We want a robotic lawn mower for people with small gardens, up to about 500 m², who are tired of weekend mowing but won't pay for the big machines. It runs on a battery inside a boundary wire, lives outdoors all season and keeps the whole lawn cut twice a week. Cost matters a lot: this is the entry model, 20,000 a year. We're a plastics moulder with hand assembly benches. Our toolroom won't build a mould with more than two slides, and the benches have screwdrivers, small presses and simple jigs.

It should cut a strip at least 160 mm wide, with the height set by hand from 25 to 50 mm without tools. Blade speed is 2,900 rpm. It has to climb 20° slopes and run 45 minutes on a charge, at 28 V and about 65 W average. Keep it within 600 mm long, 450 mm wide and 250 mm high so it gets through gaps and under benches, and under 11 kg so one person can carry it. Sealing is IP56, because people will hose it down.

Safety follows EN 50636-2-107. The blade must stop within two seconds when someone presses stop or picks the mower up, and the mower must notice when it runs into something. The existing dock stays: the mower backs in, and two sprung contacts, 47 mm apart, reach in over its tail and press down on surfaces 149 mm above the ground. The wire signal stays as well.

## Design

**What the lawn and the slope ask for**

At 0.25 m/s and a 180 mm cut, 45 minutes cover 0.25 × 0.18 × 2,700 = 121.5 m². If a wandering path passes everywhere three times, 500 m² takes about 12 charges. With about an hour of charging after each, that is 21 hours, or 42 hours a week for two cuts. A wider cut is not needed.

A run takes 65 W × 0.75 h = 49 Wh. Seven lithium-ion cells of 3.6 V and 2 Ah hold 50 Wh; 28 V is their voltage when nearly full.

I design for 9.5 kg, or 93 N. On 20° the slope pulls back with 32 N, and I allow 9 N for rolling in grass. At a wheel radius of 95 mm this is 3.9 N m, or about 2 N m per wheel.

**Where the wheels and the cutter go**

Two driven rear wheels steer by their difference in speed, and one caster carries the nose. A steered axle would add a linkage and a motor. Two casters would cut the finger guard in two places and need a lift sensor each.

The blade tips run about 80 mm inside the comb, which makes the guard 350 mm across. Between the wheels it would need 350 + 2 × 36 for the tyres and about 30 for gaps and shell, or 452 mm, and the blade motor would take the wheel motors' place. So the spindle stands 125 mm ahead of the axle, where the guard's wide part clears the tyres, by about 2 mm at the highest cut. The caster swivels 204 mm further forward, in a notch in the guard.

**Keeping the nose down on a climb**

With the centre of mass about 71 mm ahead of the axle, the caster carries 93 × 71/314 = 21 N on the level. On a 20° climb with the cutter raised, I estimate that only 4 N remain. Nearly all of that comes from a steel bar of 22 × 22 × 130 mm under the nose. It weighs 0.48 kg, which the mass limit allows.

**Wheel drives**

Each wheel has a 42 mm brushless motor on a 169:1 planetary gearbox, rated at 3 N m with a peak of 6. The two lie in line across the tub. The 8 mm shaft runs in two 698 bearings in a die-cast aluminium housing. If one wheel takes the whole 93 N, it acts 22 mm outside the outer bearing's centre: 93 × 22 / 50 mm³ = 41 MPa in the shaft.

At 6 N m the shaft's flat would press on a plastic wheel with about 130 MPa. A sintered stainless hexagon, 17 mm across flats, spreads this to about 7 MPa. The wheel is PA6-GF30 with a TPE tyre moulded over it.

**Small blades instead of a bar**

A rigid steel bar of 180 × 35 × 2 mm would hold about 13 J at 2,900 rpm. Three hinged blades of 2.5 g hold 0.6 J each, and on a stone they fold back inside the 75 mm radius of their disc. A 50 W motor drives the disc directly; 50 W at 2,900 rpm is 0.16 N m. The comb reaches 4 mm below the blades and moves with them. Behind the spindle a skirt does the same.

**Setting the height in less than one turn**

The motor, guard and disc ride as one carriage on two 8 mm rods, so the body and caster keep their height. A lead screw above the motor would need 40 mm more for its stroke, and with knob and lid would use up the whole 250 mm. The screw therefore stands beside the motor, 56 mm from the spindle. The knob's 96-tooth gear turns a 16-tooth pinion on a screw of 8 mm lead: 40 mm of height takes 300°.

A screw this steep can run back. The carriage weighs about 18 N, which without friction puts 18 × 8/2π × 6 = 137 N mm on the knob. The detent gives 4 to 7 N at 19 mm, roughly 75 to 135 N mm. Friction has to supply the rest.

**Noticing hands and obstacles**

The shell is the bumper. It floats on three rubber posts, and magnets in it lie over Hall sensors inside the sealed cover. Contact strips would need seals and leads on the outside. Four shoulder screws in wide holes stop the shell after 5 mm, and carry the mower if someone lifts it by the shell.

When the nose is lifted, the caster drops 12 mm and takes a magnet away from a Hall switch. This switch and the stop button act on a latch that shorts the wheel motors and releases the blade's brake relay, without the controller. A broken core in either lead does the same.

**Keeping a hosed machine dry**

The tub and cover close on a 3 mm silicone cord in a groove 2.3 mm deep, a squeeze of 23%. Sixteen screws stand outside the cord. The wheel shafts have lip seals, and the knob and button have O-rings. The motor cup slides through a rubber wiper in the tub's floor. A membrane vent evens out the pressure.

**Moulding and bought parts**

At 20,000 a year, moulds pay for all the large pieces. The tub is PP-GF30, the cover ABS, the shell ASA for sunlight, and the loaded cutter pieces PA6-GF30. None needs more than two slides. Where moulded draft would spoil a fit, as in the caster's bearing bore, the piece is reamed in a jig. Blades are stamped from 420 stainless, hardened and ground. Motors, gearboxes, battery, bearings, shaft seals, lead screw and rods are bought.

**Leads, assembly and service**

No cable crosses a joint that turns endlessly. The blade motor's lead rises and falls in a slot. The cover's sensors and keypad share one keyed plug, with enough slack to connect it while the cover is held 60 mm up.

The drives go into the tub first, then the carriage, lift housing and gears. Nose weight, wiper, guard and disc follow from below, then caster, boards and cover. Knob, lid, battery, wheels and finally the shell complete it. Two screws, one from each side, hold the caster wheel's halves together, as welding them would need an ultrasonic welder. Each blade comes off with one screw, and the battery lies behind a hatch with six.

**Check against the brief**

- Cut: 180 mm wide against 160, and 20 to 60 mm high against 25 to 50. Met.
- Blade speed: 2,900 rpm by the motor's rating at 28 V. At the cells' nominal 25.2 V it is about 2,900 × 25.2/28 = 2,610 rpm. Missed; the motor must be wound faster and held to 2,900 by the controller.
- Size: about 518 × 381 × 217 mm against 600 × 450 × 250. Met.
- Mass: 9.5 kg against 11. Met.
- Run time: 45 minutes at 65 W take 49 of 50 Wh, which leaves almost no reserve. To be tested. As the cells age it will be missed, so they must be of 2.5 Ah, or 63 Wh.
- 500 m² twice a week: 42 hours at three passes. To be tested.
- 20° slope: 2 N m per wheel against 3 rated. The torque is met; grip on wet grass and the 4 N left on the caster are to be tested.
- IP56: to be tested. The sliding wiper is the weakest seal. The IP65 main switch must become an IP66 one.
- Season outdoors: the PC lid and the ABS cover, which lies open to the sky round it, need UV-stable grades; weathering is to be tested.
- Blade stop within two seconds: I estimate 0.6 s for the stop button and a lifted nose, to be tested. Missed for a lifted tail.
- EN 50636-2-107: missed until a lifted tail and low obstacles are sensed, then to be tested.
- Dock: the plates are 47 mm apart, as asked, with their tops at 148.8 mm against 149, which the sprung contacts take up. Met.
- Wire signal: coils in the nose receive it; their range near the steel bar is to be tested.
- Two slides per mould: the tub needs two for its axle bores, the lid two for finger scoop and hinge, and no piece more. Met.
- Simple bench work: missed in two places. The brass inserts need a heated tip, and the reamed and drilled holes a bench drill. The inserts must be moulded in, which slows the moulding. A mould pin must then pass through their threads, so the wider bores behind them in the shell and stop button have to be worked out anew. Can you add a bench drill for the holes?
- Cost: not costed; it must be before release.

Noticing obstacles is missed for low ones. The shell's edge is 131 mm high at the nose, so anything lower meets the tub, caster or guard and shows only as motor load. The shell leads the tub by about 4 mm, or 16 ms of travel, which is less than the stopping distance. It must reach lower at the nose and flanks, and lead the tub by more than its 4 mm wall and 5 mm float together, or it would jam on the tub. These sizes have to be worked out, with clearance for the guard and the foot of a 20° slope, and the push that is left at the float's end measured.

Two more weak spots come from my own choices. If only the tail is lifted, the caster stays loaded and the tilt sensor must catch it through the controller. As that sensor must allow 20° slopes, the rear wheels can rise 314 × sin 20° = 107 mm from level ground before it acts. The carrying grip must move from the tub to the shell, and a switch on the latch must sense the shell's rise at the tail but not its float; whether the small free lift is enough for that has to be tested. The height detent relies on friction, so it needs a second ball plunger, for at least 2 × 4 × 19 = 152 N mm against 137, and a vibration test.

None of these changes is in the model that follows yet, and it can't be released without them.

design.py (build123d, millimetres) builds the pieces and their assembly, and ends with product, the parts list, where each made piece names the folder of its shop programs. Its other words: bodies: what moves as one, the first standing still; joins: how the copies of a body hold; joints: a tree, each at 0 in the pose drawn; stops: copies that meet at the end of a range; loops: pins that close a linkage; couples: gears, screws, belts and cables; followers: pushed along until they touch; rolls: how it runs on the floor; springs: their two ends; cables: drawn only; order: each copy with the way it comes from, and how far; show: about six seconds of the product at work; along: threaded on before the wire is fixed; yearly: how many are made in a year; spec: the ratings, loads, sizes and flows of such a product; drives: what moves each axis; unit: two parts of one bought reducer or screw. Part 1 of 3:

FILE: design.py
"""Robotic lawn mower . x to the rear, y to the mower's right, z up; origin on the ground under the axle."""

import functools
import math

from build123d import *


# ---- Axes
WHEEL_R = 95
AXLE_Z = WHEEL_R
TYRE_IN, TYRE_OUT = 147, 183  # y of the tyre's faces
SPINDLE_X = -125
SWIVEL_X, TRAIL, CASTER_R = -329, 15, 29
CASTER_DROP = 12  # the caster falls so far when the mower is lifted
CUT_HEIGHT, CUT_RANGE = 30, (20, 60)
HINGE_X, HINGE_Z, LID_OPEN = -26, 200, 100  # the lid opens past its balance
STOP_X, STOP_TRAVEL = 11, 5
FLOAT = 5  # the shell's travel each way

# ---- Shell: rails round its right half, from the nose (station 0) past the fender's foot (7) and the rear corner (13) to the tail (16);
# the tail, behind the fenders
SHELL_WALL = 4
SHELL_BLEND = 2.5  # how far the blend inside the shoulder reaches along each wall
FENDER_AT, CORNER_AT = 7, 13
FOOT_Z = 50
FOOT = [(-378, 0), (-376, 43), (-364, 84), (-334, 118), (-276, 149), (-208, 171), (-161, 182), (-110, 191),
        (-92, 191), (-60, 191), (-2, 191), (55, 191), (97, 191), (124, 191), (136, 126), (143, 62), (145, 0)]
SHOULDER = [(-372, 0, 159), (-370, 42, 159), (-359, 81, 159), (-330, 114, 158), (-273, 145, 156), (-207, 167, 154), (-160, 179, 152), (-110, 188, 151),
            (-90, 188, 171), (-59, 188, 197), (-2, 188, 214), (55, 188, 201), (97, 188, 163), (117, 188, 112), (131, 125, 112), (139, 62, 112), (141, 0, 112)]
FLANK = [(-352, 0, 173), (-350, 38, 173), (-339, 73, 173), (-313, 101, 174), (-259, 128, 174), (-196, 147, 175), (-145, 157, 176), (-94, 162, 177),
         (-74, 160, 190), (-47, 157, 205), (0, 154, 215), (46, 149, 213), (80, 143, 201), (104, 140, 182), (119, 98, 158), (130, 52, 151), (134, 0, 150)]
CREASE = [(-330, 0, 183), (-328, 33, 184), (-317, 64, 184), (-295, 87, 186), (-244, 110, 189), (-185, 126, 193), (-130, 134, 197), (-78, 136, 200),
          (-62, 132, 202), (-38, 127, 204), (0, 120, 207), (38, 115, 207), (66, 110, 204), (87, 107, 198), (99, 73, 185), (117, 40, 184), (124, 0, 184)]
CREST = [(-302, 0, 186), (-299, 25, 186), (-289, 48, 187), (-271, 68, 188), (-229, 87, 192), (-178, 101, 196), (-126, 108, 200), (-74, 107, 204),
         (-56, 105, 206), (-33, 101, 207), (-6, 95, 209), (22, 87, 211), (52, 80, 209), (76, 74, 204), (98, 53, 202), (112, 28, 200), (117, 0, 198)]
OPENING = [(-283, 0, 180), (-280, 19, 180), (-272, 38, 181), (-256, 55, 182), (-220, 71, 186), (-174, 84, 189), (-123, 91, 190), (-73, 89, 193),
           (-57, 87, 194), (-40, 84, 195), (-22, 78, 196), (-6, 70, 198), (10, 61, 200), (24, 50, 202), (37, 35, 205), (45, 18, 207), (48, 0, 208)]
DECK_RISE = [0.4, 0.4, 0.4, 0.4, 0.5, 0.6, 0.8, 1, 1.2, 1.5, 2, 2, 2, 1.5, 1, 0.6, 0.5]  # crown between crease and crest
DISH_RISE = [1.5, 1.5, 1.5, 1.5, 1.5, 1.5, 1.5, 1.5, 1, 0.5, 0, -0.5, -1, -1, 5, 8, 9]  # and between crest and opening
LIP = 4
HEM = ((-373, 131), (-125, 101))  # x and z of two points of the lower edge
TAIL_Z, ARCH_R, ARCH_HEEL, ARCH_IN = 61, 108, 112, 178
WINDOW_SILL = 114
WINDOW = [(122, 0, 100), (114, 44, 100), (100, 90, 12), (170, 98, 0)]  # the dock's way in, in plan
POSTS = [(-351, 0, 110), (78, -127, 122), (78, 127, 122)]  # their feet
BALL_H, STUD_H = 35, 44  # the ball stud's centre and its collar's seat over a post's foot
M4_INSERT, M5_INSERT = (5.6, 8.1), (6.4, 9.5)  # hole and length of the standard heat-set inserts
SHANK_D = 6  # of the ISO 7379 shoulder screws
KEEPERS = [(-347, -35, 110), (-347, 35, 110), (104, -120, 122), (104, 120, 122)]  # holes in the tub that end the shell's float and lift
KEEPER_L, KEEPER_RISE, KEEPER_WASHER = 40, 2, (6.6, 22, 2)  # shoulder, the shell's free lift, and a DIN 440 washer
CATCH_D, MAGNET_D, MAGNET_T, MAGNET_PLAY = 6, 8, 3, 0.15  # the lid's magnets and the sensors'
SHELL_MAGNETS = [(-263, -61, 151), (50, 23, 179.5)]

# ---- Lid: half rails of its bevel's foot and top
LID_WALL, LID_BLEND = 3, 2
LID_RIM = ((-269, 170), (-13, 175))  # x and z of two points of the lower edge
LID_FOOT = [(-269, 0, 180), (-265, 24, 180), (-250, 44, 182), (-222, 59, 185), (-176, 71, 189), (-122, 76, 191), (-76, 73, 192), (-40, 63, 193), (-14, 44, 193)]
LID_TOP = [(-258, 0, 194), (-255, 16, 194), (-243, 33, 195), (-218, 48, 198), (-174, 61, 202), (-122, 68, 205), (-78, 66, 207), (-46, 57, 209), (-25, 40, 210)]
LID_BACK = (-13, -22)  # x of the rear face's middle, at the bevel's foot and top
CROWN_X, CROWN_Z, CROWN_R, CROWN_ACROSS = -50, 212, 1200, 500
SCOOP_X, SCOOP_R, SCOOP_Z = -222, 32.5, (179, 191)  # the finger scoop's centre, its back and its floor and roof
SCOOP = [(-300, 72), (-240, 8)]  # its half outline in plan
BADGE = [(-56, 40, 1), (-28, 38, 2)]  # the badge's shallow seat
LUG_Y, LUG_T, LUG_R, EYE_W, PIN_D, PIN_L, HINGE_EYE, NOTCH_Y, NOTCH_Z = 29, 4.4, 4, 3.6, 4, 80, 4.2, 33.3, 206  # hinge
PIN_ACCESS = 5  # the hinge pin goes in through the lid's right side
LID_STOP = (-48.7, 196.3)  # x and z of the pin on which the open lid's skirt lands
CATCH_X = -236  # the magnets that keep it shut

# ---- Stop button: half outline about its stem, as x, y and corner radius
BUTTON = [(-19, 0, 300), (-17, 43, 13), (12, 38, 22), (23, 0, 60)]
BUTTON_Z, BUTTON_TOP, BUTTON_WALL = 180, 217, 2.4
PLINTH_Z, SPRING_Z, SPRING_SEAT, STOP_MAGNET_Y = 206, 197, (6.4, 14, 1.2), 19
STEM_Z, STEM_L, STEM_GROOVE, STOP_BUSH = 203.6, 60, 2, (8, 6)  # the stem's top and length, its O-ring's groove, its bushes' outside and length
STEM_FOOT, SEAT_Z = STEM_Z - STEM_L, SPRING_Z - SPRING_SEAT[2]

# ---- Tub and cover: half outlines
WALL = 4
BLEND = WALL / 2  # in the corners between walls
RIM_Z, FLANGE_T, FLANGE_W, SCREW_OUT = 122, 4, 17, 11.5
FLOOR_Z, BAY_Z, BAY_X, BASIN_X = 96, 62, -28, -286
NOSE = [(-370, 0, 400), (-366, 65, 26)]
NOSE_Z, NOSE_TOP, NOSE_RAMP = 86, POSTS[0][2], (-316, -304)
SIDES = [(-228, 83, 150), (-62, 118, 60), (48, 118, 14), (64, 96, 22), (106, 96, 16)]
BASIN = [(BASIN_X, NOSE[1][1] + (SIDES[0][1] - NOSE[1][1]) * (BASIN_X - NOSE[1][0]) / (SIDES[0][0] - NOSE[1][0]), 7), *SIDES]
CHEEK, CHEEK_Z = [(-341, 48, 5), (-317, 48, 5), (-317, 70.5, 4), (-341, 67.5, 11)], 56
GRIP, GRIP_Z, GRIP_WALL = [(103.5, 62), (128.5, 62, 10), (131, 0, 300)], 55, 3.2  # the carrying grip under the tail
FLOOR_RIBS = (-230, -182, -50)
CORD, GROOVE_W, GROOVE_D = 3, 4, 2.3
COVER_Z = RIM_Z + GROOVE_D
COVER_BOSS_Z = COVER_Z - 14  # the lower end of the bosses for the cover's screws
WEIGHT_W, WEIGHT_L, WEIGHT_EDGE = 22, 130, 2  # a square bar under the nose, which keeps the caster down on a climb
WEIGHT_AT, WEIGHT_SCREWS, WEIGHT_PEG = (BASIN_X - SCREW_OUT, 0, COVER_BOSS_Z), [(0, -20), (0, 20)], 4.2  # the middle of its top, and its fixings
LEDGE_Z, DECK_Z, TERRACE_Z, CONSOLE_Z = 146, 169, 174.5, 184
LEDGE = [(*BASIN[0][:2], 11), *SIDES]
TERRACE = [(-11, 69, 8), (62, 35, 28)]
DOME = [(-283, 0, 44), (-256, 52, 70), (-180, 80, 200), (-90, 89, 200), (-10, 78, 90), (69, 40, 36)]
CONSOLE = [(-247, 0, 30), (-234, 36, 36), (-185, 58, 100), (-112, 67, 150), (-64, 56, 16), (-44, 20, 8)]
PLATE_X, PLATE_Y, PLATE_FACE, PLATE_T, PAD_Z = 103, 23.5, (34, 30, 2), 0.8, LEDGE_Z + 2  # charging plates: across the mower, along it, corner
DOCK_PLINTH = [(90, 42), (120, 42, 4)]
TAB_OUT, TAB_W, TAB_L, TAB_TIP, TAB_EYE, PLATE_BEND = 18, 6.3, 16, 0.9, (1.65, 4.3), 0.8  # spade tab DIN 46244, 6.3 x 0.8, with its detent hole
TAB_X = PLATE_X - TAB_OUT + PLATE_T / 2
DROP_SENSOR, SENSOR_SIZE, SENSOR_HOLES = (-314, 0), (11, 25.5, 3), [(0, -8.5), (0, 8.5)]  # the lift sensor, beside the caster's stem
GROMMET_AT, GROMMET_D, SENSOR_LEAD = (-269.5, -46), 8, 2.5
RAIN, LUG_SHEET = [(41, 0), (41, 10)], 0.5  # electrodes and their solder lugs
SWITCH_AT, SWITCH_PANEL, VENT_AT = (-80, -43), 2, (-205, -45)
WELL_X, WELL_L, WELL_W, WELL_Z = 60, 44, 142, 106  # battery well
SOCKET_AT, SOCKET_HOLE = (52, 46), (14, 9, 2)  # the pack's socket in its roof
HATCH_SCREWS = [(WELL_X + dx, dy) for dx in (-32, 32) for dy in (-54, 0, 54)]
WELL, GASKET, GASKET_T = (WELL_L, WELL_W, 4), (WELL_L + 11, WELL_W + 11, 9.5), 2
HATCH_GAP, HATCH_T = 1.4, 3.5  # the squeezed gasket, and the plate
BIG_PILOT, BIG_BOSS, BIG_CLEAR = 3.1, 8.4, 4.5  # for 3.9 thread-forming screws
SMALL_PILOT, SMALL_BOSS = 2.3, 6.2  # for 2.9 ones

# ---- Wheel drive; lengths along the axle are measured from the mower's middle
PAD_Y, PAD_R, SPIGOT_D = 137, 26, 44
AXLE_SCREWS = [(-30, 13), (-20, -25), (20, -25), (30, 13)]
GEARBOX_Y, GEARBOX_L, MOTOR_L, MOTOR_D, GEAR_RATIO = 122, 46, 58, 42, 169
GEARBOX_PCD, SHAFT_D, SHAFT_FLAT = 32, 8, 3
BEARING_D, BEARING_W, BEARING_Y = 19, 6, (124.5, 140)  # 698
BEARING_SEAT, BEARING_END = BEARING_D - 0.01, BEARING_Y[1] + BEARING_W  # M6; the outer rings are pressed in, down to a shoulder
JOURNAL_D = SHAFT_D - 0.02  # f6; it slides through the inner rings, as the gearbox locates the shaft
SEAL_D, SEAL_W, SEAL_Y, SEAL_LIP, HOUSING_END, HOUSING_T = 15, 3, 147, 12.5, 151, 3.5
HUB_Y, HUB_L, HUB_AF, HUB_WEB, HUB_HOLE = 152, 16, 17, 3, 4.3
SHAFT_END = HUB_Y + HUB_L - HUB_WEB

# ---- Wheel
RIM_R, RIM_T, TREAD_R, LUGS, LUG_L, LUG_HALF = 78, 3, 86, 24, 11, (4.4, 1.8)
TYRE_MID = (TYRE_IN + TYRE_OUT) / 2
WEB_Y, CAP_Y, CAP_TOP, CAP_WALL = 158, 162, TYRE_OUT - 4, 2.4
SPOKE_AT, LUG_AT = 60, 9.5  # a spoke pair's and a lug's angle over the horizontal
LUG_ROWS = ((TYRE_OUT, -1, LUG_AT), (TYRE_IN, 1, LUG_AT + 180 / LUGS))  # face, way inward, first lug's angle
SPOKE = [(18, 0), (49, 8.5), (45, 15.5), (23, 8.5, 6), (12, 11, 6)]  # half of a forked spoke: along it, across it, corner radius
SPOKE_TIP = [(49, 8.5), (62, 34), (59.5, 35.5), (44.8, 11)]
CAP_STEPS = ((23, 13), (32, 17))  # a corner of the high and of the low step between the spokes
HOOK_R, HOOK_W, HOOK_Y = 64, 12, 152

# ---- Caster
CASTER_W, FORK_T, FORK_Z, FORK_TOP, CASTER_PIN = 40, 4, 63, 67, 6
HALF_SCREW, HALF_SEAT = 13, 4  # the screws of the ball's halves: their distance from its axle, and their heads' from the joint
SWIVEL_FLANGE, SWIVEL_SEAT = 1.5, BEARING_D - 0.07  # flanged F698 bearings in a reamed bore
SWIVEL_Z = (76, NOSE_TOP + SWIVEL_FLANGE)  # their outer faces
RING_MAGNET = (8.05, 15, 6)  # between the stem's upper two clips
MAGNET_RISE = 4  # over the clip that ends the drop, so that the magnet can't cling to the upper bearing

# ---- Guard
GUARD_R, GUARD_Z, GUARD_T, GUARD_RIM, GUARD_BLEND = 175, 55, 4.5, 8, 2
GUARD_BACK, RING_R, NOTCH_R = -102, 95, 48
SKIRT_X = (8, 18)  # behind the spindle the ring steps down past the blades
TOOTH_Z, TOOTH_FIRST, TOOTH_PITCH, TEETH = 26, 14.4, 8, 10

# ---- Cutter and its height adjuster
BLADE_L, BLADE_W, BLADE_T, BLADE_EYE, PIVOT_R = 35, 18, 0.6, 9, 63.5  # a swath of 180
BOSS_Z = CUT_HEIGHT + 1.3
DISC_R, DISC_Z, DISC_T, DISC_PCD, DISC_PILOT, HUB_TOP = 75, 40, 3, 28, 14, 49.5
HUB_BORE, HUB_FLANGE = (SHAFT_D + 0.04, SHAFT_FLAT + 0.03), 6
CUTTER_Z, CUTTER_D, CUTTER_L, CUTTER_PCD, CUTTER_PILOT = GUARD_Z + 3, 57, 66, 40, 25
CUP_R, CUP_TOP, ARM_Z, ARM_T, WEB_Z = 36, 134, 127, 3, (117.5, 133.5)
ARM = [(6, 35), (68, 29.6, 7)]  # its half outline
RODS, ROD_D, ROD_Z, ROD_L = [(58, -22), (58, 22)], 8, 92, 85  # the carriage's guide, each side of the lead screw
SLEEVE_D, SLEEVE_Z, GUIDE_BUSH = 15, (110.5, 143), (10, 6)
NUT_Z, NUT_L, NUT_FLANGE, NUT_PCD, JOURNAL_FLATS = 119, 15, 3.5, 16, 4
CEILING_Z = CUP_TOP + CUT_RANGE[1] - CUT_HEIGHT
THRUST_Z = NUT_Z + CUT_RANGE[0] - CUT_HEIGHT
LIFT_Z, EAR_T = 106.5, 4.5
WIPER_D, WIPER_T, WIPER_SQUEEZE, WIPER_LIP, CLAMP_R, CLAMP_T = 86, 2.7, 0.5, 34.6, 50.5, 3
MOTOR_RING, MOTOR_GROOVE = (48, 1.5), 1.15  # the O-ring under the blade motor, and its groove's depth
MODULE, GEAR_TEETH, PINION_TEETH, LEAD = 1, 96, 16, 8
SCREW_X = SPINDLE_X + MODULE * (GEAR_TEETH + PINION_TEETH) / 2
MM_PER_DEGREE = LEAD * GEAR_TEETH / PINION_TEETH / 360
LIFT_SCREWS = [(-34, -34), (-34, 34), (52, -41), (52, 41)]
GEAR_Z, GEAR_W, KNOB_SHAFT, KNOB_SEAT = 169, 6.5, 14, 193
KNOB_FLATS = (-5.5, 5)  # unequal, so that the knob goes on one way only
KNOB_R, KNOB_FOOT, KNOB_TOP, DETENT_R, DETENT_BALL, DIMPLE, HEIGHT_STEP = 27, CONSOLE_Z + 0.3, 199, 19, 4, 0.6, 5
PLUNGER_D, PLUNGER_L, PLUNGER_COLLAR = 5, 6, (5.6, 1)

# ---- Boards: centre and underside, size, holes about the centre
PCB_T, PCB_HOLE, PCB_CORNER = 1.6, 3.2, 2
MAIN_AT, MAIN_SIZE = (21, 0, 121), (126, 170)
MAIN_HOLES = [(-57, -76), (-57, 0), (-57, 76), (51, -62), (51, 0), (51, 62)]
COIL_AT, COIL_SIZE, COIL_HOLES = (-258, 0, 108), (36, 120), [(0, -38), (-8, 38)]
KEY_H, KEY_GAP, KEY_HOLE = 9.5, 0.2, 14  # the gap under the film also takes up the keys' solder
KEYPAD_AT, KEYPAD_SIZE, KEYPAD_HOLES = (-203, 0, CONSOLE_Z - KEY_H - KEY_GAP - PCB_T), (48, 56), [(-19, -22), (-19, 22), (19, 0)]
KEYS = [(x, y) for x in (-13, 5) for y in (-9, 9)]
LAMPS = [(x, y) for x in (-6, 4) for y in (-21, 21)]
FILM, FILM_T = (52, 56, 6), 0.15
HALL_SIZE, HALL_HOLE, HALL_BOSS = (20, 13), (-5.5, 0), 6
PLUGS = {"left motor": (-52, -52), "right motor": (-52, 52), "blade motor": (-52, 20), "boundary": (-55, -22), "battery": (25, 35), "switch": (32, 19), "charger": (32, 2),
         "harness": (10, -72)}  # on the main board
COIL_PLUG, KEYPAD_PLUG, HALL_PLUG = (13, -12), (14, -15), (5, 0)
HALLS = [(STOP_X - 1, STOP_MAGNET_Y - 1, PLINTH_Z), (*SHELL_MAGNETS[0][:2], LEDGE_Z), (*SHELL_MAGNETS[1][:2], TERRACE_Z)]


# ======== Modelling helpers

SUNK = 0.03  # a blend runs out so far under the face that it meets


def slope(degrees):
    return math.tan(math.radians(degrees))


def polar(r, degrees):
    return r * math.cos(math.radians(degrees)), r * math.sin(math.radians(degrees))


def both_sides(half):
    """A whole outline, anticlockwise, from its right half listed front to rear."""
    return [(p[0], -p[1], *p[2:]) for p in half] + [p for p in half[::-1] if p[1]]


def box_outline(length, width, radius, x=0, y=0):
    return [(x + i * length / 2, y + j * width / 2, radius) for i, j in ((-1, -1), (1, -1), (1, 1), (-1, 1))]


def outline(corners, z, grow=0.0):
    """An anticlockwise polygon with rounded corners (x, y, radius) at height z, grown all round."""
    points, ends = [Vector(c[0], c[1], z) for c in corners], []
    for k, p in enumerate(points):
        a, b = (p - points[k - 1]).normalized(), (points[(k + 1) % len(points)] - p).normalized()
        turn = math.atan2(a.cross(b).Z, a.dot(b))
        out = Vector(a.Y + b.Y, -a.X - b.X).normalized()
        p += out * (grow / math.cos(turn / 2))
        r = max(corners[k][2] + math.copysign(1, turn) * grow, 0.3) if corners[k][2:] and corners[k][2] else 0
        leg = r * abs(math.tan(turn / 2))
        ends.append((p - a * leg, p - out * math.copysign(r / math.cos(turn / 2) - r, turn), p + b * leg))
    edges = []
    for k, (start, middle, end) in enumerate(ends):
        if ends[k - 1][2] != start:
            edges.append(Edge.make_line(ends[k - 1][2], start))
        if start != end:
            edges.append(Edge.make_three_point_arc(start, middle, end))
    return Wire(edges)


def drafted(corners, z0, z1, draft, grow=0.0, edge=0.0):
    """An outline drawn from z0 to z1; it narrows toward z1 by the draft, and its edge there may be rounded."""
    solid = Solid.make_loft([outline(corners, z0, grow), outline(corners, z1, grow - abs(z1 - z0) * slope(draft))], ruled=True)
    return solid.fillet(edge, solid.faces().sort_by(Axis.Z)[-1 if z1 > z0 else 0].edges()) if edge else solid


def turned(profile):
    """A profile (r, z, and a radius where the corner is rounded) revolved about z."""
    return Solid.revolve(Face(upright(profile)), 360, Axis.Z)


def pins(places, d, z0, z1, draft=0.0):
    """A round boss or core pin at each place: d across at z0, narrowing toward z1 by the draft."""
    r1 = d / 2 - abs(z1 - z0) * slope(draft)
    return [Pos(p[0], p[1]) * turned([(0, z0), (d / 2, z0), (r1, z1), (0, z1)]) for p in places]


def bosses(places, d, foot, end, draft, root):
    """A round boss at each place: d across where it stands on a face, and blended into that face with the radius root."""
    under, reach = foot - math.copysign(0.5, end - foot), d / 2 + root + 0.1
    profile = [(0, under), (reach, under), (reach, foot), (d / 2, foot, root), (d / 2 - abs(end - foot) * slope(draft), end), (0, end)]
    return [Pos(p[0], p[1]) * turned(profile) for p in places]


def holes(places, d, mouth, floor):
    """A cored hole at each place: d across half-way down, with the least draft."""
    return pins(places, d + abs(floor - mouth) * slope(0.6), mouth, floor, 0.6)


def seats(places, d, mouth, floor, lead):
    """A seat without draft at each place, behind a lead-in."""
    return [Pos(p[0], p[1]) * turned([(0, mouth), (d / 2 + lead, mouth), (d / 2, mouth + math.copysign(lead, floor - mouth)), (d / 2, floor), (0, floor)]) for p in places]


def merged(base, radius, *features):
    """The base with features on it, each blended into it round its root."""
    whole = base.fuse(*features).solid()
    return whole.fillet(radius, new_edges(base, *features, combined=whole))


def terraced(base, *tiers):
    """Bodies that stand each on the one before, with the radius of the blend round its foot."""
    for tier, radius in tiers:
        base = merged(base, radius, tier)
    return base


def carved(base, radius, *tools):
    """The base less the tools, with the edges of the cut rounded."""
    rest = base.cut(*tools).solid()
    return rest.fillet(radius, new_edges(base, *tools, combined=rest))


def cove(foot, head, turn, radius):
    """A blend in an upright square corner, from its foot to its head; unturned, the corner opens toward +x and +y."""
    reach = radius + 0.2
    section = outline([(-0.5, -0.5), (reach, -0.5), (reach, -SUNK), (-SUNK, -SUNK, radius), (-SUNK, reach), (-0.5, reach)], 0).rotate(Axis.Z, turn)
    return Solid.make_loft([Pos(foot) * section, Pos(head) * section], ruled=True)


def tube(bore, outside, z0, z1):
    return turned([(bore / 2, z0), (outside / 2, z0), (outside / 2, z1), (bore / 2, z1)])


def slab(x0, x1, y0, y1, z0, z1):
    return Solid.make_box(x1 - x0, y1 - y0, z1 - z0, Plane((x0, y0, z0)))


def across(profile, y0, y1):
    """A side profile (x, z), or a wire at y = 0, drawn from y0 to y1."""
    wire = profile if isinstance(profile, Wire) else Wire.make_polygon([(x, 0, z) for x, z in profile])
    return Pos(0, y0, 0) * Solid.extrude(Face(wire), (0, y1 - y0, 0))


def upright(corners):
    """A side profile with rounded corners (x, z, radius), as a wire at y = 0."""
    return outline(corners, 0).rotate(Axis.X, 90)


def flatted(d, flat, z0, z1, draft=0.0):
    """A shaft end or its hole, with a flat toward +x."""
    return pins([(0, 0)], d, z0, z1, draft)[0] & drafted(box_outline(2 * d, 2 * d, 0, flat - d), z0, z1, draft)


def two_flats(d, flats, z0, z1, draft=0.0):
    """A shaft end or its hole, between flats at two values of x."""
    return pins([(0, 0)], d, z0, z1, draft)[0] & drafted(box_outline(flats[1] - flats[0], 2 * d, 0, sum(flats) / 2), z0, z1, draft)


def around(shape, count, start=0):
    return [Rot(0, 0, start + k * 360 / count) * shape for k in range(count)]


def left_and_right(shape):
    return [shape, shape.mirror(Plane.XZ)]


def ring(half, splits, smooth=()):
    """A closed curve through a half rail and its mirror image, as one spline between each two splits; tangent across those in smooth."""
    points = [Vector(p) for p in half] + [Vector(p[0], -p[1], p[2]) for p in half[-2:0:-1]]
    count, edges = len(points), []
    marks = [*splits, *(count - k for k in splits[::-1])]
    for a, b in zip(marks, [*marks[1:], marks[0] + count]):
        run, ways = [points[k % count] for k in range(a, b + 1)], []
        for k, step in ((a, 1), (b, -1)):
            here, near, far, back = (points[(k + n * step) % count] for n in (0, 1, 2, -1))
            if min(k % count, -k % count) in smooth:
                way = ((near - here).normalized() + (here - back).normalized()).normalized() * (near - here).length
            else:
                way = (near - here) * 1.5 - (far - near) * 0.5
            ways.append(way * step)
        edges.append(Edge.make_spline(run, ways, parameters=list(range(len(run))), scale=False))
    return Wire(edges)


def skin(*rings):
    return list(Shell.make_loft(rings, ruled=len(rings) == 2).faces())


def sewn(faces):
    solid = Solid(Shell(faces))
    return solid if solid.volume > 0 else Solid(solid.wrapped.Reversed())


def inside_of(rails, wall):
    """The rails of the inner surface, one wall under the outer one and mitred at its creases."""
    grid = [[Vector(r[1][0], -r[1][1], r[1][2]), *map(Vector, r), Vector(r[-2][0], -r[-2][1], r[-2][2])] for r in rails]
    inner = []
    for i, rail in enumerate(grid):
        inner.append([])
        for k in range(1, len(rail) - 1):
            normals = [((rail[k + dk] - rail[k]) * dk).cross((grid[i + di][k] - rail[k]) * di).normalized()
                       for dk in (-1, 1) for di in (-1, 1) if 0 <= i + di < len(grid)]
            shift = Vector()
            for _ in range(12):
                shift += sum((n * (wall - n.dot(shift)) for n in normals), Vector()) / len(normals)
            inner[-1].append(tuple(rail[k] + shift))
    return inner


# ======== Shell, lid and stop button

def between(a, b, rises):
    return [((p[0] + q[0]) / 2, (p[1] + q[1]) / 2, (p[2] + q[2]) / 2 + h) for p, q, h in zip(a, b, rises)]


def blend_rails(below, crease, above, beyond, leg):
    """Three rails that take a crease's place and round it: from the ruled face below it to the curved one above."""
    rails = []
    for k, corner in enumerate(map(Vector, crease)):
        along = (Vector(crease[min(k + 1, len(crease) - 1)]) - Vector(crease[max(k - 1, 0)])).normalized()
        ways = (Vector(below[k]) - corner).normalized(), (Vector(above[k]) * 4 - Vector(beyond[k]) - corner * 3).normalized()
        start, end = (corner + way * (leg / max(way.cross(along).length, 0.4)) for way in ways)
        rails.append([tuple(p) for p in (start, (start + corner * 2 + end) / 4, end)])
    return [list(rail) for rail in zip(*rails)]


@functools.cache
def shell_bodies():
    """The shell's wall before trimming, all that lies under its outside, and the room under its inside."""
    outer = [[(x, y, FOOT_Z) for x, y in FOOT], SHOULDER, FLANK, CREASE, between(CREASE, CREST, DECK_RISE), CREST, between(CREST, OPENING, DISH_RISE), OPENING]
    inner = inside_of(outer, SHELL_WALL)
    inner[0] = [(x, y, FOOT_Z) for x, y, _ in inner[0]]
    centre = (OPENING[0][0] + OPENING[-1][0]) / 2
    inner[-1] = [(centre + (x - centre) * 0.998, y * 0.996, z - LIP) for x, y, z in OPENING]
    plug = [(centre + (x - centre) * 0.98, y * 0.97, LEDGE_Z + 22) for x, y, _ in OPENING]
    smooth = [(FENDER_AT,), (), (), (), (FENDER_AT,), (FENDER_AT,), (FENDER_AT,), (FENDER_AT, CORNER_AT)]
    out, inn = ([ring(r, (FENDER_AT, CORNER_AT), s) for r, s in zip(rails, smooth)] for rails in (outer, inner))
    plug, blend = ring(plug, (FENDER_AT, CORNER_AT), smooth[-1]), [ring(r, (FENDER_AT, CORNER_AT)) for r in blend_rails(*inner[:4], SHELL_BLEND)]
    face = [*skin(*out[:2]), *skin(*out[1:4]), *skin(*out[3:6]), *skin(*out[5:])]
    back = [*skin(inn[0], blend[0]), *skin(*blend), *skin(blend[2], *inn[2:4]), *skin(*inn[3:6]), *skin(*inn[5:])]
    lip, pit = skin(out[-1], inn[-1]), [*skin(inn[-1], plug), Face(plug)]
    return sewn([*face, *lip, *back, Face(out[0], [inn[0]])]), sewn([*face, *lip, *pit, Face(out[0])]), sewn([*back, *pit, Face(inn[0])])


def shell_hem(reach=300):
    """All that lies under the shell's lower edge and in its wheel arches."""
    (x0, z0), (x1, z1) = HEM
    hem = lambda x: (x, z0 + (x - x0) * (z1 - z0) / (x1 - x0))
    under = across([hem(-480), hem(-90), (90, TAIL_Z), (250, TAIL_Z), (250, 0), (-480, 0)], -reach, reach)
    arc = lambda degrees: (polar(ARCH_R, degrees)[0], 0, AXLE_Z + polar(ARCH_R, degrees)[1])
    toe, heel = (hem(-126)[0], 0, hem(-126)[1] - 0.5), (ARCH_HEEL + 1, 0, TAIL_Z - 8)
    arch = Wire([Edge.make_three_point_arc(toe, (-113, 0, 103), arc(169)), Edge.make_three_point_arc(arc(169), arc(90), arc(6)),
                 *Wire.make_polygon([arc(6), heel, (toe[0], 0, heel[2]), toe], close=False).edges()])
    return under.fuse(*left_and_right(across(arch, ARCH_IN, reach)))


def shell_window():
    return drafted(both_sides(WINDOW), WINDOW_SILL, 230, -3)


def magnet_boss(d, high):
    """A cored boss with a magnet's seat in its end at z = 0."""
    seat, lean = (d + MAGNET_PLAY) / 2, high * slope(0.6)
    return turned([(seat, 0), (d / 2 + 1.8, 0), (d / 2 + 1.8 + lean, high), (d / 2 - 0.5 - lean, high), (d / 2 - 0.5, MAGNET_T), (seat, MAGNET_T)])


def insert_boss(high):
    """A cored boss with the hole of an M5 insert in its end at z = 0."""
    hole, deep = M5_INSERT
    return turned([(hole / 2, 0), (5.8, 0), (5.8 + high * slope(0.6), high), (2.1, high), (2.8, deep), (hole / 2, deep)])


KEEPER_AT = [(x, y, z - FLANGE_T - KEEPER_RISE - KEEPER_WASHER[2] + KEEPER_L) for x, y, z in KEEPERS]  # the ends of their bosses


def shell_bosses():
    """Bosses for the ball studs, the keepers and the magnets, ribs under the flanks and one behind each wheel, drawn up past the skin."""
    studs = [Pos(x, y, z + STUD_H) * insert_boss(80) for x, y, z in POSTS]
    gusset = across([(5, 3), (6.5, 3), (26, 50), (5, 50)], -3, 3) & drafted(box_outline(60, 1.7, 0), 3, 50, -0.6)
    keepers = [Pos(at) * insert_boss(80).fuse(*around(gusset, 4)) for at in KEEPER_AT]
    magnets = [Pos(x, y, z) * magnet_boss(MAGNET_D, 80) for x, y, z in SHELL_MAGNETS]
    ribs = [drafted(box_outline(1.5, 48, 0, x, y - 26), z - 26, 200, -0.6) & Rot(0, 0, 90) * across([(y, z - 24), (y, 200), (y - 56, 200)], -x - 5, -x + 5) for x, y, z in SHOULDER[4:7]]
    ribs.append(drafted(box_outline(2.2, 24, 0, ARCH_HEEL + 1.6, 180), TAIL_Z - 1, 150, -0.6))
    return studs + keepers + magnets + [twin for rib in ribs for twin in left_and_right(rib)]


@functools.cache
def shell_fittings():
    inset = Pos(0, 0, -SHELL_WALL / 2) * shell_bodies()[1] & slab(-400, 200, -189, 189, 0, 250)
    return [boss & inset for boss in shell_bosses()]


def make_shell():
    with BuildPart() as shell:
        add(shell_bodies()[0])
        add(shell_fittings())
        add([shell_hem(), shell_window()], mode=Mode.SUBTRACT)
    return shell.part


def crown(inset):
    """All that lies under the lid's crown."""
    r, low = CROWN_ACROSS - inset, CROWN_Z - CROWN_ACROSS
    arc = [(CROWN_X, y, low + math.sqrt(r * r - y * y)) for y in (-90, 0, 90)]
    section = Face(Wire([Edge.make_three_point_arc(*arc), *Wire.make_polygon([arc[2], (CROWN_X, 90, 140), (CROWN_X, -90, 140), arc[0]], close=False).edges()]))
    axis = Axis((CROWN_X, 0, CROWN_Z - CROWN_R), (0, 1, 0))
    return Solid.revolve(section.rotate(axis, -14), 19, axis)


def lid_scoop(inset=0.0):
    """The room for a fingertip under the crown's front edge; with an inset, the back of its wall, which rises into the crown."""
    back, low, (high, corner) = SCOOP_R - inset, SCOOP_Z[0] - inset, (CROWN_Z, 0) if inset else (SCOOP_Z[1], 1.5)
    groove = turned([(back + 0.3, low, 6 + inset), (130, low - 4), (130, high + 4), (back + 0.3 - (high - low) * slope(1.5), high, corner)])
    return Pos(SCOOP_X, 0, 0) * groove & drafted(both_sides(SCOOP), DECK_Z, CROWN_Z + 10, -3, inset)


@functools.cache
def lid_body(inset):
    """Skirt, bevel, crown and finger scoop of the lid, or of the room in it."""
    foot, top = ([*rail, ((rail[-1][0] + 3 * x) / 4, rail[-1][1] / 2, rail[-1][2]), (x, 0, rail[-1][2])] for rail, x in zip((LID_FOOT, LID_TOP), LID_BACK))
    rim = [(x, y, DECK_Z) for x, y, _ in inside_of([[(x, y, z) for x, y, _ in foot] for z in (0, 1)], -0.7)[0]]
    rails = inside_of([rim, foot, top], inset)
    to = lambda a, b, z: [tuple(u + (v - u) * (z - p[2]) / (q[2] - p[2]) for u, v in zip(p, q)) for p, q in zip(a, b)]
    rings = [ring(r, (len(LID_FOOT) - 1,)) for r in (to(rails[0], rails[1], DECK_Z - 2 - inset), rails[1], to(rails[1], rails[2], CROWN_Z + 2))]
    body = Solid.make_loft(rings, ruled=True) & crown(inset)
    if inset == LID_WALL:
        creases = body.edges().filter_by_position(Axis.Z, DECK_Z, CROWN_Z)
        return carved(body.fillet(LID_WALL / 2, creases), LID_WALL / 2, lid_scoop(inset))
    return (body if inset else body.fillet(LID_BLEND, body.faces().sort_by(Axis.Z)[-1].edges())) - lid_scoop(inset)


def lid_hem():
    """All that lies under the lid's lower edge."""
    (x0, z0), (x1, z1) = LID_RIM
    return across([*((x, z0 + (x - x0) * (z1 - z0) / (x1 - x0)) for x in (-320, 40)), (40, 120), (-320, 120)], -130, 130)


def lid_notch():
    """Room for the hinge lugs and the console."""
    return drafted(box_outline(30, 2 * NOTCH_Y, 0, HINGE_X + 12), NOTCH_Z, 160, -3)


def crosswise(d, at, y0, y1):
    """A pin or its hole along y, at a place (x, z)."""
    return Solid.make_cylinder(d / 2, y1 - y0, Plane((at[0], y0, at[1]), z_dir=(0, 1, 0)))


def lid_fittings():
    """Two webs from the crown to the rear skirt, each with a closed eye outside its lug, and the magnet's boss; drawn up past the skin."""
    low, top, back = LID_RIM[1][1] + 5, CROWN_Z + 2, LID_BACK[0]
    side = [(HINGE_X - 28, top), (HINGE_X - 5, HINGE_Z - 5), (back, low), (back, top)]
    outside = drafted(box_outline(80, 2 * (NOTCH_Y + EYE_W), 0, HINGE_X), top, low - 1, 0.6)
    inside = drafted(box_outline(90, 2 * NOTCH_Y, 0, HINGE_X), top, low - 1, -3, (NOTCH_Z - top) * slope(3))
    return [*left_and_right((across(side, 0, 45) & outside) - inside), Pos(CATCH_X, 0, CONSOLE_Z) * magnet_boss(CATCH_D, 30)]


def lid_bore(end=70):
    """The bore of both eyes, and the way in for their pin."""
    step, eye, access = PIN_L / 2 - 2, HINGE_EYE / 2, PIN_ACCESS / 2
    return Pos(HINGE_X, 0, HINGE_Z) * Rot(-90, 0, 0) * turned([(0, -step), (eye, -step), (eye, step), (access, step), (access + (end - step) * slope(1), end), (0, end)])


def lid_badge():
    return drafted(both_sides(BADGE), CROWN_Z + 2, CROWN_Z - 6, 0) - crown(0.4)


def make_lid():
    with BuildPart() as lid:
        add(lid_body(0))
        add([lid_body(LID_WALL), lid_hem(), lid_notch(), lid_badge()], mode=Mode.SUBTRACT)
        add([fitting & lid_body(LID_WALL / 2) for fitting in lid_fittings()])
        add(lid_bore(), mode=Mode.SUBTRACT)
    return lid.part


def make_stop_button():
    ceiling, landing, magnet = BUTTON_TOP - BUTTON_WALL, PLINTH_Z + STOP_TRAVEL, [(0, STOP_MAGNET_Y)]
    with BuildPart() as button:
        add(drafted(both_sides(BUTTON), BUTTON_Z, BUTTON_TOP, 1.5, edge=3))
        add(drafted(both_sides(BUTTON), BUTTON_Z, ceiling, 1.5, -BUTTON_WALL, edge=1), mode=Mode.SUBTRACT)
        # Bosses for the stem's insert and the magnet, and a peg that lands on the plinth with the latter
        add(pins([(0, 0)], 11, STEM_Z, ceiling + 1, -0.6) + pins(magnet, MAGNET_D + 3.4, landing, ceiling + 1, -1) + pins([(0, -STOP_MAGNET_Y)], 3.4, landing, ceiling + 1, -1))
        add(holes([(0, 0)], M5_INSERT[0], STEM_Z, ceiling) + seats(magnet, MAGNET_D + MAGNET_PLAY, landing, ceiling, 0.6), mode=Mode.SUBTRACT)
    return button.part


def make_shell_post():
    """A rubber post, 70 Shore A: buttoned into the tub below, with a socket for the ball stud above."""
    under, top = -FLANGE_T, BALL_H + 4.5
    with BuildPart() as post:
        add(turned([(0, under - 6), (4, under - 6), (6.5, under - 1), (6.5, under), (5, under), (5, 0), (9, 0), (9, 3), (7, 7),
                    (6.8, top - 1), (6, top), (4.2, top), (3.25, top - 1.4), (3.25, BALL_H), (0, BALL_H)]))
        with Locations((0, 0, BALL_H)):
            Sphere(3.7, mode=Mode.SUBTRACT)  # tight on the ball of 8
    return post.part


# ======== Tub, cover and hatch

def on_flange(side, part):
    """A screw's place on the flange, that part of the way along a side of the basin."""
    corners = [(BASIN_X, 0), *BASIN, (BASIN[-1][0], 0)]
    a, b = Vector(corners[side][:2]), Vector(corners[side + 1][:2])
    way = (b - a).normalized()
    spot = a + (b - a) * part + Vector(-way.Y, way.X) * SCREW_OUT
    return spot.X, spot.Y


COVER_SCREWS = both_sides([on_flange(*s) for s in ((0, 0.45), (1, 0.5), (2, 0.25), (2, 0.65), (3, 0.12), (3, 0.96), (5, 0.5), (6, 0.5))])
WEIGHT_PEGS = [(0, COVER_SCREWS[k][1]) for k in (0, -1)]  # on the two foremost bosses
LEFT = Pos(0, 0, AXLE_Z) * Rot(90, 0, 0)  # a wheel's frame: z runs outward along the axle
RIGHT = Rot(0, 0, 180) * LEFT
TUBE_Z = SWIVEL_Z[0] + SWIVEL_FLANGE
CLAMP_SCREWS = [polar(CLAMP_R, 30 + 60 * k) for k in range(6)]


def spots(at, places):
    return [(at[0] + x, at[1] + y) for x, y in places]


def rod_seats(d, mouth, floor):
    """A round seat for the left guide rod, and a slot for the right one, which takes its distance from the carriage."""
    slot, lead = box_outline(ROD_D + 0.1, ROD_D + 0.6, 3.5, *RODS[1]), 0.5
    return [*seats(RODS[:1], d, mouth, floor, lead), drafted(slot, mouth, floor, 0), drafted(slot, mouth, mouth + math.copysign(lead, floor - mouth), 45, lead)]


def under_floor(wall):
    """What the cutter's room takes from the tub's underside."""
    top = FLOOR_Z + wall
    return across(upright([(-400, NOSE_Z + wall), (BASIN_X - 12, NOSE_Z + wall), (BASIN_X - 6, top), (BAY_X + wall, top, BLEND + wall), (BAY_X + wall + 1, BAY_Z - 5), (-400, BAY_Z - 5)]), -150, 150)


def over_nose(down=0.0):
    """All that lies over the nose's deck, which steps down from the rim."""
    (x0, x1), lean = NOSE_RAMP, down * slope(22.5)
    return across(upright([(-420, NOSE_TOP - down), (x0 + lean, NOSE_TOP - down, BLEND + down), (x1 + lean, RIM_Z - down, BLEND + down / 2), (200, RIM_Z - down), (200, 200), (-420, 200)]), -200, 200)


@functools.cache
def tub_room():
    return carved(drafted(both_sides(BASIN), RIM_Z + 5, BAY_Z + WALL, 1, 5 * slope(1) - WALL, edge=BLEND), BLEND, under_floor(WALL))

def tub_moulding(reamed):
    floor, plate, basin = FLOOR_Z + WALL, RIM_Z - FLANGE_T, both_sides(BASIN)
    well = box_outline(*WELL, WELL_X)
    board_posts = spots(MAIN_AT, MAIN_HOLES)
    with BuildPart() as tub:
        # Hull with a pad for each axle housing, flange, basin and the hollow under the nose
        hull = (drafted(both_sides(NOSE + SIDES), RIM_Z + 5, BAY_Z, 1, 5 * slope(1), edge=3) - under_floor(0)).solid()
        bilges = [edge for edge in hull.edges().filter_by_position(Axis.Z, FLOOR_Z - 0.01, FLOOR_Z + 0.01) if abs(edge.center().Y) > NOSE[1][1]]
        pads = [side * pins([(0, 0)], 2 * PAD_R, PAD_Y, SIDES[1][1] - WALL, -1)[0] for side in (LEFT, RIGHT)]
        add(merged(hull.fillet(WALL + BLEND, bilges), BLEND, *pads) - over_nose())
        flange = Solid.make_loft([outline(basin, plate, -1), outline(basin, plate + 0.4, FLANGE_W - 0.1), outline(basin, RIM_Z, FLANGE_W)], ruled=True)
        notches = [side * drafted(box_outline(32, 12, 0, 0, RIM_Z - AXLE_Z - 2), SIDES[1][1] + GROOVE_W + 2.6, PAD_Y, -2) for side in (LEFT, RIGHT)]
        add(merged(flange, BLEND, drafted(basin, RIM_Z - 1, plate - WALL, 1, -0.02 - SUNK)) - notches)
        pocket = drafted(both_sides([(BASIN[-1][0] - 20, GRIP[0][1]), *GRIP[1:]]), GRIP_Z - 1, plate, 1, -GRIP_WALL, edge=BLEND)
        add(drafted(both_sides(GRIP), RIM_Z, GRIP_Z, 0.7, edge=1.2) - pocket)  # the carrying grip, open below
        tail = [(BASIN[-1][0] - (RIM_Z - z) * slope(1), z) for z in (BAY_Z + 3, plate + 1)]  # where its sides blend into the hull
        outside = cove(*((x, GRIP[0][1] - (RIM_Z - z) * slope(0.7), z) for x, z in tail), 0, 1.2)
        inside = cove(*((x, GRIP[0][1] - GRIP_WALL - (z - GRIP_Z + 1) * slope(1), z) for x, z in tail), -90, 1.2)
        add(left_and_right(outside) + left_and_right(inside))
        add(tub_room(), mode=Mode.SUBTRACT)
        hollow = drafted(both_sides([*NOSE, (BASIN_X + WALL + 1.5, BASIN[0][1] + 0.7, 5.8)]), RIM_Z, NOSE_Z - 1, -0.7, -WALL - 0.5)
        add(carved(hollow, 1.2, over_nose(FLANGE_T)), mode=Mode.SUBTRACT)  # a small blend, or three walls would meet in a lump
        # The seal's groove, screw bosses and ears for the rear posts and keepers
        for inner in (-2, GROOVE_W):
            add(drafted(basin, RIM_Z - 1, COVER_Z, 0, inner + 2) - drafted(basin, RIM_Z - 2, COVER_Z + 1, 0, inner))
        add(pins(COVER_SCREWS, BIG_BOSS, RIM_Z - 1, COVER_Z, 1) + pins(COVER_SCREWS, BIG_BOSS, RIM_Z - 1, COVER_BOSS_Z, 1) + pins(POSTS[1:], 32, RIM_Z, plate, 3) + pins(KEEPERS[2:], 27, RIM_Z, plate, 3))
        add(holes(COVER_SCREWS, BIG_PILOT, COVER_Z, COVER_Z - 11.5) + [Pos(foot) * holes([(0, 0)], 10, 0, -FLANGE_T)[0] for foot in POSTS], mode=Mode.SUBTRACT)
        add([Pos(at) * pins([(0, 0)], SHANK_D + 2 * FLOAT + 0.05, -FLANGE_T, 0, -0.6)[0] for at in KEEPERS], mode=Mode.SUBTRACT)
        # Two bosses and two pegs for the nose weight, outside the seal
        add(pins(spots(WEIGHT_AT, WEIGHT_SCREWS), BIG_BOSS, RIM_Z - 1, COVER_BOSS_Z, 1) + pins(spots(WEIGHT_AT, WEIGHT_PEGS), WEIGHT_PEG, COVER_BOSS_Z + 1, COVER_BOSS_Z - 4, 3))
        add(holes(spots(WEIGHT_AT, WEIGHT_SCREWS), BIG_PILOT, COVER_BOSS_Z, RIM_Z), mode=Mode.SUBTRACT)
        # A hollow cheek each side of the caster, with its drain and a web behind it
        web = across([(-321, CHEEK_Z), (-292, CHEEK_Z), (-286, FLOOR_Z + 1), (-286, floor), (-321, floor)], 60, 90) & drafted([(-322, 66.6), (-280, 72), (-280, 75), (-322, 69.6)], floor, CHEEK_Z, 0.6, 0.03)
        add(left_and_right(drafted(CHEEK, NOSE_TOP, CHEEK_Z, 1, edge=4) + web))
        root = merged(drafted(CHEEK, NOSE_TOP - 1, NOSE_TOP - FLANGE_T + SUNK, 3, 1.5), 1.2, drafted(CHEEK, NOSE_TOP - 2, NOSE_TOP - 2 * FLANGE_T, 1, -2 * slope(1) - SUNK))
        add(left_and_right(root & drafted(both_sides(NOSE + SIDES), RIM_Z, NOSE_Z, 0, -WALL / 2)))
        add(left_and_right(drafted(CHEEK, NOSE_TOP, CHEEK_Z + 3, 1, -3, edge=1) + pins([(-328, 58)], 5, CHEEK_Z, CHEEK_Z + 4)), mode=Mode.SUBTRACT)
        # The caster's bearing tube and its ribs
        with Locations((SWIVEL_X, 0)):
            add(bosses([(0, 0)], 25.5, NOSE_TOP - FLANGE_T, TUBE_Z, 0.6, 1.5))
            rib = across([(11, TUBE_Z + 1), (13.2, TUBE_Z + 1), (19, NOSE_TOP - 1), (11, NOSE_TOP - 1)], -3, 3) & drafted(box_outline(90, 2.4, 0), NOSE_TOP, SWIVEL_Z[0], 0.6)
            add([Rot(0, 0, a) * rib for a in (-90, 0, 90)])
            mouth, (low, high) = SWIVEL_SEAT / 2 + 0.4, (SWIVEL_SEAT / 2,) * 2 if reamed else (8.8, 9.15)
            add(turned([(0, TUBE_Z), (mouth, TUBE_Z), (low, TUBE_Z + mouth - low), (high, NOSE_TOP - mouth + high), (mouth, NOSE_TOP), (0, NOSE_TOP)]), mode=Mode.SUBTRACT)
        # Floor ribs
        ribs = [box_outline(2.4, 240, 0, x) for x in FLOOR_RIBS] + [box_outline(FLOOR_RIBS[-1] - FLOOR_RIBS[0], 2.4, 0, (FLOOR_RIBS[0] + FLOOR_RIBS[-1]) / 2, y) for y in (-60, 60)]
        add([drafted(rib, floor - 1, floor + 5, 2) & drafted(basin, RIM_Z, BAY_Z, 1, -WALL / 2) for rib in ribs])
        # The cup's collar, bosses for the lift housing and the wiper's ring, and the feet of guide rods and lead screw
        with Locations((SPINDLE_X, 0)):
            add(pins([(0, 0)], 2 * CUP_R + 7, floor - 1, floor + 5, 1) + pins(LIFT_SCREWS, BIG_BOSS + 1, floor - 1, LIFT_Z, 1))
            add(pins(CLAMP_SCREWS, SMALL_BOSS + 0.4, floor - 1, LIFT_Z - 0.5, 1) + pins(RODS, ROD_D + 5.6, FLOOR_Z + 1, ROD_Z - 2.6, 1))
            add(holes(LIFT_SCREWS, BIG_PILOT, LIFT_Z, FLOOR_Z + 1.4) + holes(CLAMP_SCREWS, SMALL_PILOT, FLOOR_Z, LIFT_Z - 3), mode=Mode.SUBTRACT)
            add(pins([(0, 0)], 2 * CUP_R + 0.4, FLOOR_Z, floor + 5, -0.6) + rod_seats(ROD_D - 0.04, floor, ROD_Z), mode=Mode.SUBTRACT)
        add(pins([(SCREW_X, 0)], 11, floor - 1, THRUST_Z, 1))
        add(holes([(SCREW_X, 0)], 5.3, THRUST_Z, floor) + holes([VENT_AT], 12.3, floor, FLOOR_Z), mode=Mode.SUBTRACT)
        # Battery well, hatch bosses and board posts
        add(merged(drafted(well, BAY_Z + 1, BAY_Z + WALL, 0, 6), BLEND, drafted(well, BAY_Z + 2, WELL_Z + 3, 0.7, 3, edge=4.5)))
        add(pins(HATCH_SCREWS, BIG_BOSS, BAY_Z + 1, BAY_Z + 13, 1))
        add([drafted(well, BAY_Z, WELL_Z, 0.7, edge=1.5), drafted(box_outline(*SOCKET_HOLE, *SOCKET_AT), WELL_Z, WELL_Z + 3, 1), *holes(HATCH_SCREWS, BIG_PILOT, BAY_Z, BAY_Z + 10.5)], mode=Mode.SUBTRACT)
        for places, foot, top in ((board_posts[:3], floor, MAIN_AT[2]), (board_posts[3:], WELL_Z + 3, MAIN_AT[2]), (spots(COIL_AT, COIL_HOLES), floor, COIL_AT[2])):
            add(pins(places, SMALL_BOSS, top, foot - 1, -0.7))
            add(holes(places, SMALL_PILOT, top, foot - 0.5), mode=Mode.SUBTRACT)
        # The bore and the screw bosses of each pad, and a saddle under each motor
        for side in (LEFT, RIGHT):
            add([side * p for p in pins(AXLE_SCREWS, BIG_BOSS, PAD_Y, 115.5, -1)])
            bore = turned([(0, 110), (SPIGOT_D / 2 + 0.1, 110), (SPIGOT_D / 2 + 0.35, PAD_Y - 1.6), (SPIGOT_D / 2 + 2.3, PAD_Y - 1.6), (SPIGOT_D / 2 + 2.3, PAD_Y), (0, PAD_Y)])
            add([side * p for p in (bore, *holes(AXLE_SCREWS, BIG_PILOT, PAD_Y, 119), *holes([(-11.5, 24.3), (11.5, 24.3)], 2.8, PAD_Y, 115.6))], mode=Mode.SUBTRACT)
        saddle = drafted(box_outline(34, 2.4, 0, 0, 45), BAY_Z + 1, AXLE_Z - 13, 0.7) - RIGHT * pins([(0, 0)], MOTOR_D + 0.6, 0, 60)[0]
        add(left_and_right(saddle))
    return tub.part


def make_tub():
    return tub_moulding(reamed=True)


def make_nose_weight():
    """It hangs under z = 0.."""
    with BuildPart() as weight:
        with BuildSketch(Plane.XZ):
            RectangleRounded(WEIGHT_W, WEIGHT_W, WEIGHT_EDGE, align=(Align.CENTER, Align.MAX))
        extrude(amount=WEIGHT_L / 2, both=True)
        with Locations(*WEIGHT_SCREWS, *WEIGHT_PEGS):
            Hole(BIG_CLEAR / 2)
    return weight.part


def hinge_lug():
    """It carries the lid's hinge pin and, ahead of it, the stop pin."""
    foot, (x, z) = DECK_Z - 1, LID_STOP
    side = [(x - 6.5, foot), (HINGE_X + LUG_R + 1, foot), (HINGE_X + LUG_R, HINGE_Z + LUG_R + 0.3, LUG_R), (x - 5.5, z + 5.5, 5)]
    return across(upright(side), 0, 40) & drafted(box_outline(80, LUG_T, 0, HINGE_X, LUG_Y + LUG_T / 2), foot, HINGE_Z + 6, 0.6)


LID_PINS, PIN_HOLE = ((HINGE_X, HINGE_Z), LID_STOP), PIN_D - 0.04  # both are pressed in


def knob_angle(height):
    """Where the knob's pointer stands at a cutting height."""
    return (height - CUT_HEIGHT) / MM_PER_DEGREE


def make_cover():
    basin, ledge, dome, terrace, console = (both_sides(half) for half in (BASIN, LEDGE, DOME, TERRACE, CONSOLE))
    plinth, thin = [(STOP_X + x, y, r) for x, y, r in both_sides(BUTTON)], BUTTON_WALL / 2
    under, plates, pad = CONSOLE_Z - WALL, (-PLATE_Y, PLATE_Y), (PLATE_FACE[1] + 6, PLATE_FACE[0] + 1, 3)
    sensor_screws = spots(DROP_SENSOR, SENSOR_HOLES)
    settings = [knob_angle(h) for h in range(CUT_RANGE[0], CUT_RANGE[1] + 1, HEIGHT_STEP)]
    with BuildPart() as cover:
        # Flange and lip, then ledge with the charging plates' plinth, deck, console, terrace and the button's plinth; the plates' seats
        add(terraced(drafted(basin, COVER_Z, COVER_Z + WALL, 1.5, FLANGE_W), (drafted(ledge, COVER_Z + 1, RIM_Z - 1.5, 2, -WALL - 0.3), 1.5),
                     (drafted(ledge, COVER_Z + 1, LEDGE_Z, 2, -3.5, edge=WALL + BLEND) + drafted(both_sides(DOCK_PLINTH), COVER_Z + 1, LEDGE_Z, 1), BLEND),
                     (drafted(dome, LEDGE_Z - 1, DECK_Z, 6, edge=5), BLEND), (drafted(console, DECK_Z - 1, CONSOLE_Z, 3, edge=4.5), BLEND),
                     (drafted(terrace, DECK_Z - 1, TERRACE_Z, 10, edge=2), BLEND), (drafted(plinth, DECK_Z - 1, PLINTH_Z, 1.5, -BUTTON_WALL - 0.4, edge=2), thin)))
        add([drafted(box_outline(*pad, PLATE_X - 2, y), LEDGE_Z - 2, PAD_Z, 1.5) for y in plates])
        add(left_and_right(merged(slab(LID_STOP[0] - 10, HINGE_X + 9, LUG_Y - 3, LUG_Y + LUG_T + 3, DECK_Z - 2, DECK_Z), 1.5, hinge_lug())))
        add(terraced(drafted(ledge, RIM_Z - 2, LEDGE_Z - WALL, 2, -3.3 - WALL, edge=BLEND), (drafted(dome, LEDGE_Z - 5, DECK_Z - WALL, 6, 0.4 - WALL, edge=BLEND), WALL + BLEND),
                     (drafted(console, DECK_Z - 5, under, 3, 0.2 - WALL, edge=BLEND), WALL + BLEND), (drafted(terrace, DECK_Z - 5, TERRACE_Z - WALL, 10, 0.7 - WALL, edge=BLEND), WALL),
                     (drafted(plinth, DECK_Z - 5, PLINTH_Z - WALL, 1.5, -2 * BUTTON_WALL - 0.4, edge=thin), BUTTON_WALL)), mode=Mode.SUBTRACT)
        add(holes(COVER_SCREWS, BIG_CLEAR, COVER_Z, COVER_Z + WALL), mode=Mode.SUBTRACT)
        # The button's spring well, the groove of its O-ring, and the stem's guide with a bush at each end
        with Locations((STOP_X, 0)):
            groove, bush, (upper, lower) = SHANK_D / 2 + 1.3, STOP_BUSH[0] / 2, (SEAT_Z - STEM_GROOVE - STOP_BUSH[1], STEM_FOOT + STOP_BUSH[1])
            add(pins([(0, 0)], 20.6, PLINTH_Z - 1, SEAT_Z - 3, 1) + pins([(0, 0)], 13.6, SEAT_Z - 2, STEM_FOOT, 0.6))
            add(turned([(0, STEM_FOOT), (bush + 0.4, STEM_FOOT), (bush, STEM_FOOT + 0.4), (bush, lower), (bush - 0.3, lower), (bush - 0.7, upper), (bush, upper),
                        (bush, SEAT_Z - STEM_GROOVE - 0.3), (groove, SEAT_Z - STEM_GROOVE), (groove, SEAT_Z), (7.6, SEAT_Z), (7.8, PLINTH_Z), (0, PLINTH_Z)]), mode=Mode.SUBTRACT)
        # The holes of the lid's pins and the seat of its magnet
        add(pins([(CATCH_X, 0)], 10, under + 1, under - 2, 3))
        add([*(crosswise(PIN_HOLE, at, -PIN_L / 2, PIN_L / 2) for at in LID_PINS), *seats([(CATCH_X, 0)], CATCH_D + MAGNET_PLAY, CONSOLE_Z, CONSOLE_Z - 3.3, 0.3)], mode=Mode.SUBTRACT)
        # A tongue for the lift sensor, and the hole of its lead's grommet
        add([drafted(box_outline(24, SENSOR_SIZE[1] + 5, 3, DROP_SENSOR[0] + 6.5), COVER_Z, COVER_Z + WALL, 1.5), *pins(sensor_screws, SMALL_BOSS, COVER_Z + 1, COVER_Z - 5.5, 1)])
        add(holes(sensor_screws, SMALL_PILOT, COVER_Z + WALL, COVER_Z - 3.5) + holes([GROMMET_AT], GROMMET_D, LEDGE_Z, LEDGE_Z - WALL), mode=Mode.SUBTRACT)
        # The knob's bearing, with a dimple and a tick for each height
        with Locations((SPINDLE_X, 0)):
            add(pins([(0, 0)], KNOB_SHAFT + 7, under + 1, GEAR_Z + 8, 2))
            add(holes([(0, 0)], KNOB_SHAFT + 0.25, GEAR_Z + 8, CONSOLE_Z) + pins([(0, 0)], KNOB_SHAFT + 2.35, CONSOLE_Z, CONSOLE_Z - 1.8), mode=Mode.SUBTRACT)
            add([Pos(*polar(DETENT_R, a), CONSOLE_Z + DETENT_BALL / 2 - DIMPLE) * Solid.make_sphere(DETENT_BALL / 2) for a in settings], mode=Mode.SUBTRACT)
            add([Rot(0, 0, a) * slab(KNOB_R + 2, KNOB_R + 8, -0.6, 0.6, CONSOLE_Z - 0.4, CONSOLE_Z) for a in settings], mode=Mode.SUBTRACT)
        # A ring that keeps the pinion on the lead screw
        add(pins([(SCREW_X, 0)], 11, under + 1, GEAR_Z + GEAR_W + 1.2, 2)[0] - pins([(SCREW_X, 0)], 7, GEAR_Z + GEAR_W, under, 2))
        # Keys, lamps, main switch, rain electrodes and charging plates
        add(holes(spots(KEYPAD_AT, KEYS), KEY_HOLE, under, CONSOLE_Z) + holes(spots(KEYPAD_AT, LAMPS), 3.4, under, CONSOLE_Z) + holes(RAIN, 3.2, TERRACE_Z - WALL, TERRACE_Z), mode=Mode.SUBTRACT)
        add([drafted(box_outline(19.2, 12.9, 0, *SWITCH_AT), CONSOLE_Z, under, -1), drafted(box_outline(24, 16, 1, *SWITCH_AT), CONSOLE_Z - SWITCH_PANEL, under - BLEND, -2)], mode=Mode.SUBTRACT)
        add([drafted(box_outline(14.5, PLATE_FACE[0] - 3, 2.5, PLATE_X + 6, y), PAD_Z, COVER_Z + WALL, 1, edge=1.5) for y in plates], mode=Mode.SUBTRACT)
        add(drafted(box_outline(30, 10.6, 2.5, PLATE_X + 13.8), PAD_Z, COVER_Z + WALL, 1, edge=1.5), mode=Mode.SUBTRACT)  # a drain between the plates
        add([drafted(box_outline(PLATE_T + 0.4, TAB_W + 0.2, 0, TAB_X, y), LEDGE_Z - WALL, PAD_Z, -0.6) for y in plates], mode=Mode.SUBTRACT)
        add([drafted(box_outline(3, TAB_W + 1, 0, TAB_X + 0.5, y), PAD_Z - 1, PAD_Z, -2) for y in plates], mode=Mode.SUBTRACT)
        # Bosses for the keypad and the Hall boards, and two pegs that square each Hall board
        for x, y, z in HALLS:
            add(pins([(x + 3, y + way * (HALL_SIZE[1] / 2 + 1.7)) for way in (-1, 1)], 3, z - WALL - HALL_BOSS - 1.2, z - WALL + 1, -1))
        for places, wall, end in [(spots(KEYPAD_AT, KEYPAD_HOLES), under, KEYPAD_AT[2] + PCB_T), *((spots(h, [HALL_HOLE]), h[2] - WALL, h[2] - WALL - HALL_BOSS) for h in HALLS)]:
            add(pins(places, SMALL_BOSS, end, wall + 1, -1))
            add(holes(places, SMALL_PILOT, end, end + 8.5), mode=Mode.SUBTRACT)
    return cover.part
